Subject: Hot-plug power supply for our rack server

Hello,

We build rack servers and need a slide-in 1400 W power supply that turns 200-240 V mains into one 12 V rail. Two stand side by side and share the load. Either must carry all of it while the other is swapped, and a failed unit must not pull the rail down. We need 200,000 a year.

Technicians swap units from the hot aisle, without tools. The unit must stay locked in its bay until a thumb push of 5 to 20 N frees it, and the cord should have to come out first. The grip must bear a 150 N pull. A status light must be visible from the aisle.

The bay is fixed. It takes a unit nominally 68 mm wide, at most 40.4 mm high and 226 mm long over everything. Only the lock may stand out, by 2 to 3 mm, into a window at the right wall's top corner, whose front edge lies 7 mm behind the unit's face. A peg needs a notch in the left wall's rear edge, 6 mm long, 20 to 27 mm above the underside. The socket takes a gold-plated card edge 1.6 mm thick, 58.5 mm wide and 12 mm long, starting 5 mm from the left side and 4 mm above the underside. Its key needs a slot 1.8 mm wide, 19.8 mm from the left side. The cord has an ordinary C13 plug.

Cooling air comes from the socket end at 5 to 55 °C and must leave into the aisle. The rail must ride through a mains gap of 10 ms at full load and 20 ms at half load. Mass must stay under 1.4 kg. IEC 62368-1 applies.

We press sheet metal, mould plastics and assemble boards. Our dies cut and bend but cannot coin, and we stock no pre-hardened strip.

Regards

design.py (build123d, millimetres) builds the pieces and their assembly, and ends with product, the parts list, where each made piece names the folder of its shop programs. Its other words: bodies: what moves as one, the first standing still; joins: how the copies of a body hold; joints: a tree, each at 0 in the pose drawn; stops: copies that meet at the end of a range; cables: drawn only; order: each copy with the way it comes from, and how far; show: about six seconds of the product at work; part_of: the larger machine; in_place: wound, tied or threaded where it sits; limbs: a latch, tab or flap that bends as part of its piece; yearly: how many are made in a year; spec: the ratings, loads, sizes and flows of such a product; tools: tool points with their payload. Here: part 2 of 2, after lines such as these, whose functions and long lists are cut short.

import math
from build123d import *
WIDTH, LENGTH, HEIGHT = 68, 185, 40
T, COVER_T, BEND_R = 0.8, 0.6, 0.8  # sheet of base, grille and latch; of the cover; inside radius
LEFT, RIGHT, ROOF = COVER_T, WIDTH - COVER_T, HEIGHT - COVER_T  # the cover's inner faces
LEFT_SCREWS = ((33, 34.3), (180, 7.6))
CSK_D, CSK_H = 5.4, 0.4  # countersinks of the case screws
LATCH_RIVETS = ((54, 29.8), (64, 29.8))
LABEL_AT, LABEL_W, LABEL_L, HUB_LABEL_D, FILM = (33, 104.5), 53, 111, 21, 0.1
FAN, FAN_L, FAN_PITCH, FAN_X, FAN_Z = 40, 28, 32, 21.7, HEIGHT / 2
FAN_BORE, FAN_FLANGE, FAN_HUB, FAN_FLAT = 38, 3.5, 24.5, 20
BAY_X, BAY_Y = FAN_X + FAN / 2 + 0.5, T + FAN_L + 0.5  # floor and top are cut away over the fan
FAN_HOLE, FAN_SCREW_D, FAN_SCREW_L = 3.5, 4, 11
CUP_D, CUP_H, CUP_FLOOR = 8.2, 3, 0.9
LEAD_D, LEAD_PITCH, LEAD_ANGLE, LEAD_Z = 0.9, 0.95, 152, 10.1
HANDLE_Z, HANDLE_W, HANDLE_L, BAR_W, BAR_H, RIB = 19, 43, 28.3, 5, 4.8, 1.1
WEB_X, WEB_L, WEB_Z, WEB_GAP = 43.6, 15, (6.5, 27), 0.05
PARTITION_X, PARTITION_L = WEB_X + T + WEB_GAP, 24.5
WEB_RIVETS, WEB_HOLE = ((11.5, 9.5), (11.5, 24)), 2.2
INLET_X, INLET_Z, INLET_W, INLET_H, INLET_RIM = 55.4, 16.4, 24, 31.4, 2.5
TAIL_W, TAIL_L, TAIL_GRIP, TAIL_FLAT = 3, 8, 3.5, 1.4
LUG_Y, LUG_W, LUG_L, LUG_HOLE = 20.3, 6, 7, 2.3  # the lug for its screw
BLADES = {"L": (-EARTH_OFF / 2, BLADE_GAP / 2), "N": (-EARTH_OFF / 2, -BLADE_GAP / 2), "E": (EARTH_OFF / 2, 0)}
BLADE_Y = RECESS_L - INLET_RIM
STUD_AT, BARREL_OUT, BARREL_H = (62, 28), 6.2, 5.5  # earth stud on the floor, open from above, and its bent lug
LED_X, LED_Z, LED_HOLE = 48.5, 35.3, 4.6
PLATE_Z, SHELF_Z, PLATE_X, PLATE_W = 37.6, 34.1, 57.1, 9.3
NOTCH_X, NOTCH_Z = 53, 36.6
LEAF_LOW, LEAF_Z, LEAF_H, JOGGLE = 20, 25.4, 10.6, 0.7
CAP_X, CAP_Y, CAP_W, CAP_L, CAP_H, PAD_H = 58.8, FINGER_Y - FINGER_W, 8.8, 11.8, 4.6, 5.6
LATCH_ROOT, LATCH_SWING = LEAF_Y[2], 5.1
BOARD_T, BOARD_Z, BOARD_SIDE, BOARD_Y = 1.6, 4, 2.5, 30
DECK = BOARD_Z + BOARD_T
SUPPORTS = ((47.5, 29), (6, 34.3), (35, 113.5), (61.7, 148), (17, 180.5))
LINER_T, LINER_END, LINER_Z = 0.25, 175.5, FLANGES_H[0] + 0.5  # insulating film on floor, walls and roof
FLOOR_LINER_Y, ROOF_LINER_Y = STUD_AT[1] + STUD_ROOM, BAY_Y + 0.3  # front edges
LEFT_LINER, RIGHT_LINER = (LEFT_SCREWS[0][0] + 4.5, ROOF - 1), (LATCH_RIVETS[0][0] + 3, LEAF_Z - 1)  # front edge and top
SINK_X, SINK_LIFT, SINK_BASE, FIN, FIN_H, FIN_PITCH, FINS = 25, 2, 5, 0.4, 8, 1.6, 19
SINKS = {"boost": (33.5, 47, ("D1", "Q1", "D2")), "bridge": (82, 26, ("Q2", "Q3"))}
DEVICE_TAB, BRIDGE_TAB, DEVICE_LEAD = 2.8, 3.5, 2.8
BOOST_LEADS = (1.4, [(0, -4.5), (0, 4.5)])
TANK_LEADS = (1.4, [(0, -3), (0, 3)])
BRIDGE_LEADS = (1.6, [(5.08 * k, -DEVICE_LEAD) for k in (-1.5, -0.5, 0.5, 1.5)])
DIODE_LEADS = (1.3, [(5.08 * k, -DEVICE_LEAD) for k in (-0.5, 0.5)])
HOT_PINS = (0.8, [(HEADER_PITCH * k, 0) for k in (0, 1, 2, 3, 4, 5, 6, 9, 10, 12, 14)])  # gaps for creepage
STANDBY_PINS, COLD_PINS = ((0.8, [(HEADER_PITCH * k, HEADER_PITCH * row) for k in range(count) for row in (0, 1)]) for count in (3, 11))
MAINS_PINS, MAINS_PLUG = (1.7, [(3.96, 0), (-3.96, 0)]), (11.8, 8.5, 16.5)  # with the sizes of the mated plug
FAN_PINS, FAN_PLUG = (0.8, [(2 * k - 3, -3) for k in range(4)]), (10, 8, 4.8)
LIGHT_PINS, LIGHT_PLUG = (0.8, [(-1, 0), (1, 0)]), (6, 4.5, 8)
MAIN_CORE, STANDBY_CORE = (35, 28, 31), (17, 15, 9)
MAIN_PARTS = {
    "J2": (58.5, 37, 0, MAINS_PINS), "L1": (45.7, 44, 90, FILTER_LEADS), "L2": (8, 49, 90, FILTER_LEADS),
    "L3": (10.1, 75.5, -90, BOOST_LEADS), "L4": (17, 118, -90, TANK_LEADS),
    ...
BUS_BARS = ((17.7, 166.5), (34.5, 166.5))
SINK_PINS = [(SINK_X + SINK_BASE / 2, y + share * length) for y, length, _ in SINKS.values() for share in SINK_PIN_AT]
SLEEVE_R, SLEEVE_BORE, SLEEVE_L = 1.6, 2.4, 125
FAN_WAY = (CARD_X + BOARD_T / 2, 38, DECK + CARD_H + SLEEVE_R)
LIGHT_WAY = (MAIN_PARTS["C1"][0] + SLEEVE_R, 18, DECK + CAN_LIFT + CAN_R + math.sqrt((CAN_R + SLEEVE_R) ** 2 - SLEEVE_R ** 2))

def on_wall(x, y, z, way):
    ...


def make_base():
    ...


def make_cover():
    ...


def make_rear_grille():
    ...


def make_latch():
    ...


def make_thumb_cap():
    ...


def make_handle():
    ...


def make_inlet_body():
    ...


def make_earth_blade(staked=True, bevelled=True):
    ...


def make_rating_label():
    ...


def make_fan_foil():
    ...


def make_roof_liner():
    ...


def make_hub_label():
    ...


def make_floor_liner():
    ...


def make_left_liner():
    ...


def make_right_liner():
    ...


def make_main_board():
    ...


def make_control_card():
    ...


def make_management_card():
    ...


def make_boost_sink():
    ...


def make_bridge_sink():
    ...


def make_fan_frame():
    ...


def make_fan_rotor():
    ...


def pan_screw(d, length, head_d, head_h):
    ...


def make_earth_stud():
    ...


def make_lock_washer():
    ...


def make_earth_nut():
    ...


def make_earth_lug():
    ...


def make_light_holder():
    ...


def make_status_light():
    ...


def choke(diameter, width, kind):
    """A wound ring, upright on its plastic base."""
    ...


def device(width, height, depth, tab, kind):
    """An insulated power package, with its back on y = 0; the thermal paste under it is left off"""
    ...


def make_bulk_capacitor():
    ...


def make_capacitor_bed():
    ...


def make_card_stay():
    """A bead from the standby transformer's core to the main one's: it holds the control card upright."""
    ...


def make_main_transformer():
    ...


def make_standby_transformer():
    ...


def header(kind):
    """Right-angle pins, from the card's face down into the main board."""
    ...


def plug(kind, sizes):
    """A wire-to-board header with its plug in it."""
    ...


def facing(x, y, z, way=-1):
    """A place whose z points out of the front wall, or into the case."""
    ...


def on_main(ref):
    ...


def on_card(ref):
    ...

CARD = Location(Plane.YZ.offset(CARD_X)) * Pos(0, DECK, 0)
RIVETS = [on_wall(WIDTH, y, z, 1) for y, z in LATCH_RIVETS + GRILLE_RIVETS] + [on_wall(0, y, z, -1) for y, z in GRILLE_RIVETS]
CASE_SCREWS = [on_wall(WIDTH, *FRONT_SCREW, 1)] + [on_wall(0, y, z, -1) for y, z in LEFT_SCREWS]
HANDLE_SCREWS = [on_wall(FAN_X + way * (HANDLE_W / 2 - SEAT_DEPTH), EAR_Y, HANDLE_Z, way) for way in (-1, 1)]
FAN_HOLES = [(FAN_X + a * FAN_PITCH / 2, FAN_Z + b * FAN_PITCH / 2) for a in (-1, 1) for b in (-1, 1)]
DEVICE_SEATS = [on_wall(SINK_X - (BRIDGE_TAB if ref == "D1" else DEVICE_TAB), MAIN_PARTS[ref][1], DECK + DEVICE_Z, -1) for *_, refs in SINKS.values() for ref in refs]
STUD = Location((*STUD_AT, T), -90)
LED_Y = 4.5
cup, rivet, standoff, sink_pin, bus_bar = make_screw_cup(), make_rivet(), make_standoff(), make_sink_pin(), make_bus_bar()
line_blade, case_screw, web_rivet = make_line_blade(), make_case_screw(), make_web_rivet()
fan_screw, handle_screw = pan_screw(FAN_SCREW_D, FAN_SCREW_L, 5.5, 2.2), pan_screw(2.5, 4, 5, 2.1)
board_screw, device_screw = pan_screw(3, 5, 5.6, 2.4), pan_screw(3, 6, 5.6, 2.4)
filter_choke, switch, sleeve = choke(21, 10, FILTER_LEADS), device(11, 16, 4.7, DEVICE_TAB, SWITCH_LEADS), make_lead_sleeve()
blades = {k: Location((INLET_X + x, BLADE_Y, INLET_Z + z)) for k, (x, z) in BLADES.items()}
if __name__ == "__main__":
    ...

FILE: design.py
    assembly = Compound(children=[
        Location() * make_base(),  # Base-1
        Location() * make_cover(),  # Cover-1
        Location() * make_rear_grille(),  # Rear grille-1
        Location() * make_latch(),  # Latch-1
        Location((CAP_X, CAP_Y, SHELF_Z + T / 2)) * make_thumb_cap(),  # Thumb cap-1
        *[place * rivet for place in RIVETS],  # Rivet

        *[on_wall(WEB_X, y, z, -1) * web_rivet for y, z in WEB_RIVETS],  # Web rivet
        *[place * case_screw for place in CASE_SCREWS],  # Case screw
        Location((FAN_X, 0, HANDLE_Z)) * make_handle(),  # Handle-1
        *[place * handle_screw for place in HANDLE_SCREWS],  # Handle screw
        Location((FAN_X, T, FAN_Z)) * make_fan_frame(),  # Fan frame-1
        facing(FAN_X, T, FAN_Z, 1) * make_fan_rotor(),  # Fan rotor-1
        Location((FAN_X, T + FAN_L / 2, FAN_Z + FAN / 2)) * make_fan_foil(),  # Fan foil-1
        *[facing(x, 0, z) * cup for x, z in FAN_HOLES],  # Screw cup
        *[facing(x, -CUP_FLOOR, z) * Rot(0, 0, 25) * fan_screw for x, z in FAN_HOLES],  # Fan screw
        facing(FAN_X, 0, FAN_Z) * make_hub_label(),  # Hub label-1
        Location((*LABEL_AT, HEIGHT)) * make_rating_label(),  # Rating label-1
        Location((INLET_X, 0, INLET_Z)) * make_inlet_body(),  # Inlet body-1
        on_wall(PARTITION_X, LUG_Y, INLET_Z, -1) * pan_screw(2.9, 6.5, 5.5, 2.4),  # Inlet screw-1
        *[blades[k] * line_blade for k in "LN"],  # Line blade
        blades["E"] * make_earth_blade(),  # Earth blade-1
        facing(LED_X, 0, LED_Z) * make_light_holder(),  # Light holder-1
        facing(LED_X, LED_Y, LED_Z) * make_status_light(),  # Status light-1
        STUD * make_earth_stud(),  # Earth stud-1
        STUD * Pos(0, 0, 0.8) * make_earth_lug(),  # Earth lug-1
        STUD * Pos(0, 0, 1.55) * make_lock_washer(),  # Lock washer-1
        STUD * Pos(0, 0, 1.95) * make_earth_nut(),  # Earth nut-1
        *[Location((x, y, 0)) * standoff for x, y in SUPPORTS],  # Standoff
        Location((0, 0, T)) * make_floor_liner(),  # Floor liner-1
        on_wall(LEFT, (LEFT_LINER[0] + LINER_END) / 2, (LINER_Z + LEFT_LINER[1]) / 2, 1) * make_left_liner(),  # Left liner-1
        on_wall(RIGHT, (RIGHT_LINER[0] + LINER_END) / 2, (LINER_Z + RIGHT_LINER[1]) / 2, -1) * make_right_liner(),  # Right liner-1
        Location((WIDTH / 2, (ROOF_LINER_Y + LINER_END) / 2, ROOF - LINER_T)) * make_roof_liner(),  # Roof liner-1
        Location((0, 0, BOARD_Z)) * make_main_board(),  # Main board-1
        *[Location((x, y, DECK)) * board_screw for x, y in SUPPORTS],  # Board screw
        on_main("J2") * plug(MAINS_PINS, MAINS_PLUG),  # Mains connector-1
        *[on_main(ref) * filter_choke for ref in ("L1", "L2")],  # Filter choke
        on_main("L3") * choke(28, 15, BOOST_LEADS),  # Boost choke-1
        on_main("L4") * choke(19, 10, TANK_LEADS),  # Resonant choke-1
        on_main("C1") * make_bulk_capacitor(),  # Bulk capacitor-1
        on_main("C1") * make_capacitor_bed(),  # Capacitor bed-1
        on_main("T1") * make_main_transformer(),  # Main transformer-1
        on_main("D1") * device(22, 18.5, 3.6, BRIDGE_TAB, BRIDGE_LEADS),  # Bridge rectifier-1
        on_main("D2") * device(10.2, 16, 4.6, DEVICE_TAB, DIODE_LEADS),  # Boost diode-1
        *[on_main(ref) * switch for ref in ("Q1", "Q2", "Q3")],  # Power transistor
        Location((SINK_X, SINKS["boost"][0], DECK + SINK_LIFT)) * make_boost_sink(),  # Boost heat sink-1
        Location((SINK_X, SINKS["bridge"][0], DECK + SINK_LIFT)) * make_bridge_sink(),  # Bridge heat sink-1
        *[Location((x, y, DECK)) * sink_pin for x, y in SINK_PINS],  # Sink pin
        *[place * device_screw for place in DEVICE_SEATS],  # Device screw
        *[Location((x, y, DECK)) * bus_bar for x, y in BUS_BARS],  # Bus bar
        CARD * make_control_card(),  # Control card-1
        on_card("J4") * header(HOT_PINS),  # Primary header-1
        on_card("J5") * header(STANDBY_PINS),  # Standby header-1
        on_card("T2") * make_standby_transformer(),  # Standby transformer-1
        on_card("T2") * Pos(0, 0, STANDBY_CORE[2]) * make_card_stay(),  # Card stay-1
        CARD * make_management_card(),  # Management card-1
        on_card("J6") * header(COLD_PINS),  # Secondary header-1
        on_card("J3") * plug(FAN_PINS, FAN_PLUG),  # Fan connector-1
        on_main("D9") * plug(LIGHT_PINS, LIGHT_PLUG),  # Light connector-1
        *[Location(way) * sleeve for way in (FAN_WAY, LIGHT_WAY)],  # Lead sleeve
    ])


def made(name, material, finish, **more):
    return {name: {"folder": name.lower().replace(" ", "_"), "material": material, "finish": finish, **more}}


def bought(name, what, material, finish, grams, **more):
    return {name: {"bought": what, "material": material, "finish": finish, "grams": grams, **more}}


def thread(male, start, end, d=3, pitch=0.5):
    return [{"male": male, "d": d, "pitch": pitch, "from": [0, 0, start], "to": [0, 0, end]}]


def copies(name, count):
    return [f"{name}-{k + 1}" for k in range(count)]


def put(names, way, travel):
    return {"put": [names] if isinstance(names, str) else names, "from": way, "travel": travel}


def wire(d, colour, *way):
    return {"d": d, "finish": f"{colour} plastic", "through": [["case", list(at), list(heading)] for at, heading in way]}


def sleeved(way, across, up):
    x, y, z = way
    return [((x + across, y + along, z + up), REAR) for along in (-1, SLEEVE_L + 1)]


def fan_lead(k, colour):
    """From the motor along a strut, through the frame's channel and the sleeve, and down into its plug."""
    side = (k - 1.5) * LEAD_PITCH
    c, s = math.cos(math.radians(LEAD_ANGLE)), math.sin(math.radians(LEAD_ANGLE))
    strut = [((FAN_X + r * c + side * s, T + 1.3, FAN_Z + r * s - side * c), (c, 0, s)) for r in (FAN_HUB / 2 - 2, FAN_BORE / 2 - 0.5)]
    channel = [((LEFT + 2.2, y, FAN_Z + LEAD_Z + side), REAR) for y in (T + 3, BAY_Y)]
    past_screw = ((LEFT + 5, LEFT_SCREWS[0][0], LEFT_SCREWS[0][1] - 1 + side), (0, 1, 1))
    run = sleeved(FAN_WAY, (k % 2 - 0.5) * LEAD_PITCH, (k // 2 - 0.5) * LEAD_PITCH)
    mouth = on_card("J3") * Pos(FAN_PINS[1][k][0], FAN_PLUG[1] / 2, FAN_PLUG[2] / 2)
    return wire(LEAD_D, colour, *strut, *channel, past_screw, *run, (mouth.position, DOWN))


def light_lead(k, colour):
    side = 1 - 2 * k
    return wire(LEAD_D, colour, ((LED_X + 1.25 * side, LED_Y + 4, LED_Z), REAR), *sleeved(LIGHT_WAY, side * LEAD_PITCH / 2, 0), plugged("D9", k, LIGHT_PLUG))


def plugged(ref, k, sizes):
    return (on_main(ref) * Pos(*MAIN_PARTS[ref][3][1][k], sizes[2])).position, DOWN

def tail(pole):
    return (INLET_X + BLADES[pole][0], BLADE_Y + TAIL_L, INLET_Z + BLADES[pole][1]), REAR


UP, DOWN, FRONT, REAR, PORT, STARBOARD = (0, 0, 1), (0, 0, -1), (0, -1, 0), (0, 1, 0), (-1, 0, 0), (1, 0, 0)
SHEET, FAN_NAME = "galvanised steel DX51D", "fan 40 x 28 12 V 15 W 30 CFM 900 Pa, four-wire"
ON_SINKS = {"Boost heat sink-1": ["Bridge rectifier-1", "Power transistor-1", "Boost diode-1"], "Bridge heat sink-1": ["Power transistor-2", "Power transistor-3"]}
WOUND = [*copies("Filter choke", 2), "Boost choke-1", "Resonant choke-1", "Main transformer-1"]
ON_MAIN = [*WOUND, "Bulk capacitor-1", *copies("Bus bar", 2), "Mains connector-1", "Light connector-1"]
HEADERS = ["Primary header-1", "Standby header-1", "Secondary header-1"]
ON_CARDS = {"Control card-1": [*HEADERS[:2], "Standby transformer-1"], "Management card-1": [HEADERS[2], "Fan connector-1"]}
INLET_BLADES = [*copies("Line blade", 2), "Earth blade-1"]
PINS, DEVICE_SCREWS, RIVET_COPIES = copies("Sink pin", 4), copies("Device screw", 5), copies("Rivet", 6)

product = {
    "name": "1400 W hot-plug server power supply",
    "yearly": 200000,
    "part_of": "rack server",
    "pieces": {
        **made("Base", SHEET, "zinc steel"),
        **made("Cover", SHEET, "zinc steel"),
        **made("Rear grille", SHEET, "zinc steel"),
        **made("Latch", "stainless steel 420", "stainless steel"),  # bent soft, then hardened to spring temper
        **made("Thumb cap", "PC-ABS V0", "#6e1c22 plastic"),
        **made("Handle", "PA6-GF30 V0", "#2a2a2c plastic"),
        **made("Screw cup", "PA6 V0", "black plastic"),
        **made("Inlet body", "PBT-GF30 V0", "#2a4aa8 plastic"),
        **made("Line blade", "brass C260", "nickel", set=True),
        **made("Earth blade", "brass C260", "nickel", set=True),
        **made("Rating label", "PET", "#6fd8b4 plastic"),
        **made("Hub label", "PET", "#6fd8b4 plastic"),
        **made("Fan foil", "PET", "#d4d4d6 plastic"),  # aluminised film
        **made("Floor liner", "PC V0", "#e8e4d4 plastic"),
        **made("Left liner", "PC V0", "#e8e4d4 plastic"),
        **made("Right liner", "PC V0", "#e8e4d4 plastic"),
        **made("Roof liner", "PC V0", "#e8e4d4 plastic"),
        **made("Main board", "FR4", "green"),
        **made("Control card", "FR4", "green"),
        **made("Management card", "FR4", "green"),  # its controller's firmware is left out
        **made("Boost heat sink", "aluminium 6063-T6", "aluminium"),
        **made("Bridge heat sink", "aluminium 6063-T6", "aluminium"),
        **made("Bus bar", "copper", "tin"),
        **bought("Fan frame", FAN_NAME, "PBT-GF30 V0", "black plastic", 27),
        **bought("Fan rotor", FAN_NAME, "PBT-GF30 V0", "black plastic", 22),
        **bought("Fan screw", "self-tapping fan screw 4 x 11, pan head 5.5, cross recess", "steel", "nickel", 1.1, threads=thread(True, 0, -FAN_SCREW_L, FAN_SCREW_D, -1.5)),
        "Inlet screw": {"bought": "TAPPING 2.9x6.5"},
        # The machine screws carry a locking patch
        "Handle screw": {"bought": "ISO7045 M2.5x4", "finish": "blackened steel"},
        "Board screw": {"bought": "ISO7045 M3x5"},
        "Device screw": {"bought": "ISO7045 M3x6"},
        "Earth nut": {"bought": "ISO4032 M3"},
        "Status light": {"bought": "LED 3", "finish": "green"},
        **bought("Case screw", "wafer countersunk screw M3 x 3, cross recess", "steel", "zinc steel", 0.2, threads=thread(True, -CSK_H, -3)),
        **bought("Rivet", "countersunk tubular rivet 3 x 2.5, as set", "steel", "zinc steel", 0.06, set=True),
        **bought("Web rivet", "tubular rivet 2 x 0.3 x 3, DIN 7340, as set", "steel", "zinc steel", 0.05, set=True),
        **bought("Standoff", "rivet standoff M3 x 3.2, knurled shank, as flared", "steel", "zinc steel", 0.4, set=True, threads=thread(False, BOARD_Z, 0)),
        **bought("Earth stud", "weld stud M3 x 6, ISO 13918 PT", "steel", "copper", 0.4, threads=thread(True, 0.8, 6.8)),
        **bought("Earth lug", "crimp ring terminal M3, bent 90 degrees, bare, 0.5-1.5 mm2", "copper", "tin", 0.4),
        **bought("Lock washer", "toothed lock washer M3, DIN 6798 A", "spring steel", "zinc steel", 0.05),
        **bought("Light holder", "snap-in LED holder 3 mm", "PA6 V0", "black plastic", 0.1, flexible=True),
        **bought("Sink pin", "knurled solder pin 2 x 9.6 with collar", "brass", "tin", 0.3),
        **bought("Filter choke", "common-mode choke 2 x 2 mH 10 A", "ferrite and copper", "copper", 14),
        **bought("Boost choke", "powder toroid choke 350 uH 9 A", "iron powder and copper", "copper", 52),
        **bought("Resonant choke", "gapped ring choke 3.5 uH 10 A, 14 turns of litz on 30 mm2", "ferrite and copper", "copper", 13),
        **bought("Bulk capacitor", "electrolytic capacitor 560 uF 450 V 105 C, 25 x 60, ripple 4.5 A at 60 C", "aluminium", "#2b2320 plastic", 48),
        **bought("Capacitor bed", "silicone adhesive V0, as dispensed", "silicone", "white plastic", 0.7),
        **bought("Card stay", "silicone adhesive V0, as dispensed", "silicone", "white plastic", 0.2),
        **bought("Lead sleeve", "silicone-glass sleeve 2.4 x 0.4, 4 kV, 200 C, VW-1", "silicone", "#e8e4d4 plastic", 0.7),
        **bought("Main transformer", "PQ35 transformer 16:1:1, 60 uH, leakage 2 uH, foil secondaries, reinforced insulation", "ferrite and copper", "#c8921e plastic", 125),
        **bought("Standby transformer", "flyback transformer, 12 V 0.8 A standby and 19 V auxiliary, reinforced insulation", "ferrite and copper", "#c8921e plastic", 6),
        **bought("Bridge rectifier", "bridge rectifier GBU 15 A 600 V, loss 11 W", "epoxy and copper", "black plastic", 4),
        **bought("Boost diode", "SiC diode 10 A 650 V, insulated TO-220, loss 5 W", "epoxy and copper", "black plastic", 2),
        **bought("Power transistor", "MOSFET 650 V 60 mOhm, insulated wide-creepage TO-220, loss 6 W", "epoxy and copper", "black plastic", 2.2),
        **bought("Primary header", "right-angle pin header 2 mm, 11 of 15 pins", "brass and PA6", "black plastic", 0.6),
        **bought("Standby header", "right-angle pin header 2 mm, 2 x 3 pins", "brass and PA6", "black plastic", 0.3),
        **bought("Secondary header", "right-angle pin header 2 mm, 2 x 11 pins", "brass and PA6", "black plastic", 1.1),
        **bought("Mains connector", "locking wire-to-board connector 7.92 mm, 2 pins, 10 A 250 V", "brass and PA6", "white plastic", 1.5),
        **bought("Fan connector", "side-entry wire-to-board connector 2 mm, 4 pins", "brass and PA6", "white plastic", 0.4),
        **bought("Light connector", "wire-to-board connector 2 mm, 2 pins", "brass and PA6", "white plastic", 0.3),
    },
    "bodies": {"case": ["Base-1"], "rotor": ["Fan rotor-1"]},
    "joins": [
        *[[name, "Base-1", "stake"] for name in copies("Standoff", len(SUPPORTS)) + copies("Web rivet", 2)],
        *[[name, "Latch-1" if k < len(LATCH_RIVETS) else "Rear grille-1", "stake"] for k, name in enumerate(RIVET_COPIES)],
        *[[name, "Inlet body-1", "stake"] for name in INLET_BLADES],
        *[[name, "Base-1", "snap"] for name in ("Light holder-1", "Cover-1")],
        ["Earth stud-1", "Base-1", "weld"], ["Thumb cap-1", "Latch-1", "snap"], ["Status light-1", "Light holder-1", "glue"],
        *[[name, "Cover-1", "glue"] for name in ("Rating label-1", "Roof liner-1", "Left liner-1", "Right liner-1")],
        ["Hub label-1", "Base-1", "glue"], ["Floor liner-1", "Base-1", "glue"], ["Fan foil-1", "Fan frame-1", "glue"],
        *[[name, "Main board-1", "glue"] for name in ("Capacitor bed-1", *WOUND)],
        *[[name, "Bulk capacitor-1", "glue"] for name in ("Capacitor bed-1", "Lead sleeve-2")],
        *[["Lead sleeve-1", name, "glue"] for name in ON_CARDS],
        *[["Card stay-1", name, "glue"] for name in ("Standby transformer-1", "Main transformer-1")],
        *[[pin, sink, "press"] for k, sink in enumerate(ON_SINKS) for pin in PINS[2 * k:2 * k + 2]],
        *[[name, "Main board-1", "solder"] for name in ON_MAIN + HEADERS + PINS + sum(ON_SINKS.values(), [])],
        *[[name, board, "solder"] for board, names in ON_CARDS.items() for name in names],
    ],
    "joints": [{"name": "fan", "type": "hinge", "on": "case", "moves": "rotor", "at": [FAN_X, T, FAN_Z], "axis": REAR}],
    # The leaf bends all along from its flange's end to the first rivet
    "limbs": [{"name": "latch", "of": "Latch-1", "box": [[NOTCH_X, -HANDLE_L, HANDLE_Z], [WIDTH + 4, LATCH_ROOT, HEIGHT]],
               "at": [RIGHT - JOGGLE - T / 2, LATCH_ROOT, LEAF_Z], "axis": DOWN, "range": [0, LATCH_SWING], "with": ["Thumb cap-1"]}],
    "stops": [{"joint": "latch", "at": 0, "between": ["latch", "Cover-1"]}, {"joint": "latch", "at": LATCH_SWING, "between": ["latch", "Base-1"]}],
    "cables": [
        # The inlet's pigtails, with slack to reach plug and stud: wrapped, soldered, sleeved and crimped on the bench; the sleeves are left off
        wire(2.4, "brown", tail("L"), ((50, 28, 24), PORT), ((47.5, 25, 27), FRONT), ((52, 21, 28), STARBOARD), ((62, 30, 28), REAR), plugged("J2", 0, MAINS_PLUG)),
        wire(2.4, "blue", tail("N"), ((50, 28, 12), PORT), ((46.5, 29, 16), UP), ((52, 31, 20), (1, 0, 1)), ((54, 34, 28), REAR), plugged("J2", 1, MAINS_PLUG)),
        wire(2.4, "green", tail("E"), ((59, 28, 19), UP), ((61, 24, 23), FRONT), ((62, 20, 17), DOWN), ((STUD * Pos(BARREL_OUT, 0, 0.8 + BARREL_H)).position, DOWN)),
        *[fan_lead(k, colour) for k, colour in enumerate(("black", "red", "#202020", "#2a6fd0"))],
        *[light_lead(k, colour) for k, colour in enumerate(("black", "red"))],
    ],
    "order": [
        {"put": ["Base-1"]},
        put("Earth stud-1", UP, 45), put(copies("Standoff", len(SUPPORTS)), UP, 6), put(copies("Web rivet", 2), PORT, 6),
        put("Floor liner-1", UP, 45),
        put("Hub label-1", FRONT, 5),
        put("Handle-1", FRONT, 10), put("Handle screw-1", PORT, 8), put("Handle screw-2", STARBOARD, 8),
        {"group": "inlet", "steps": [{"put": ["Inlet body-1"]}, put(INLET_BLADES, FRONT, 28)]},
        put("@inlet", FRONT, 28), put("Inlet screw-1", PORT, 12), *[put(name, UP, 40) for name in ("Earth lug-1", "Lock washer-1", "Earth nut-1")],
        put("Light holder-1", FRONT, 6), put("Status light-1", REAR, 8),
        {"group": "boost", "steps": [{"put": ["Boost heat sink-1"]}, put(PINS[:2], DOWN, 8), put(ON_SINKS["Boost heat sink-1"], PORT, 8), put(DEVICE_SCREWS[:3], PORT, 10)]},
        {"group": "bridge", "steps": [{"put": ["Bridge heat sink-1"]}, put(PINS[2:], DOWN, 8), put(ON_SINKS["Bridge heat sink-1"], PORT, 8), put(DEVICE_SCREWS[3:], PORT, 10)]},
        {"group": "control", "steps": [{"put": ["Control card-1"]}, put(ON_CARDS["Control card-1"], STARBOARD, 8)]},
        {"group": "management", "steps": [{"put": ["Management card-1"]}, put(ON_CARDS["Management card-1"], STARBOARD, 8)]},
        {"group": "board", "steps": [{"put": ["Main board-1"]}, put(ON_MAIN, UP, 40), *[put(name, UP, 40) for name in ("@boost", "@bridge", "@control", "@management")],
                                     {"put": ["Capacitor bed-1", "Card stay-1"], "in_place": "poured"}]},
        put("@board", UP, 45), put(copies("Board screw", len(SUPPORTS)), UP, 40),
        put(["Fan frame-1", "Fan rotor-1"], UP, 45), put("Fan foil-1", UP, 5), put(copies("Lead sleeve", 2), UP, 10),
        put(copies("Screw cup", 4), FRONT, 6), put(copies("Fan screw", 4), FRONT, 16),
        {"group": "cover", "steps": [
            {"put": ["Cover-1"]}, put("Roof liner-1", DOWN, 45), put("Left liner-1", STARBOARD, 8), put("Right liner-1", PORT, 8),
            put("Latch-1", PORT, 8), put("Rear grille-1", REAR, 12),
            put(RIVET_COPIES[:4], STARBOARD, 5), put(RIVET_COPIES[4:], PORT, 5), put("Thumb cap-1", FRONT, 14)]},
        put("@cover", UP, 45), put("Case screw-1", STARBOARD, 6), put(["Case screw-2", "Case screw-3"], PORT, 6),
        put("Rating label-1", UP, 5),
    ],
    "show": [
        {"light": True, "seconds": 0.5}, {"move": {"fan": 2160}, "seconds": 3, "steady": True}, {"light": False, "seconds": 0.5},
        {"move": {"latch": LATCH_SWING}, "seconds": 1}, {"move": {"latch": 0}, "seconds": 1},
    ],
    "spec": {
        "volts": 230, "watts": 1400,
        "size": [None, 225.3, 40.4],
        "mates": [["Inlet body-1", "C14"], ["Base-1", "fan 40 seat"]],
        "swap": {"pull": FRONT, "grip": "Handle-1", "release": "latch", "tools": False},
        "air": {"in": REAR, "watts": 110, "rise": 20},
        "amps": {"Bus bar-1": 117, "Bus bar-2": 117, "Line blade-1": 8},  # the whole output; the planes beside each bar take about half
        "loads": [{"on": "Handle-1", "newtons": 150, "way": FRONT, "at": [FAN_X, -HANDLE_L + BAR_W, HANDLE_Z]}],
    },
}
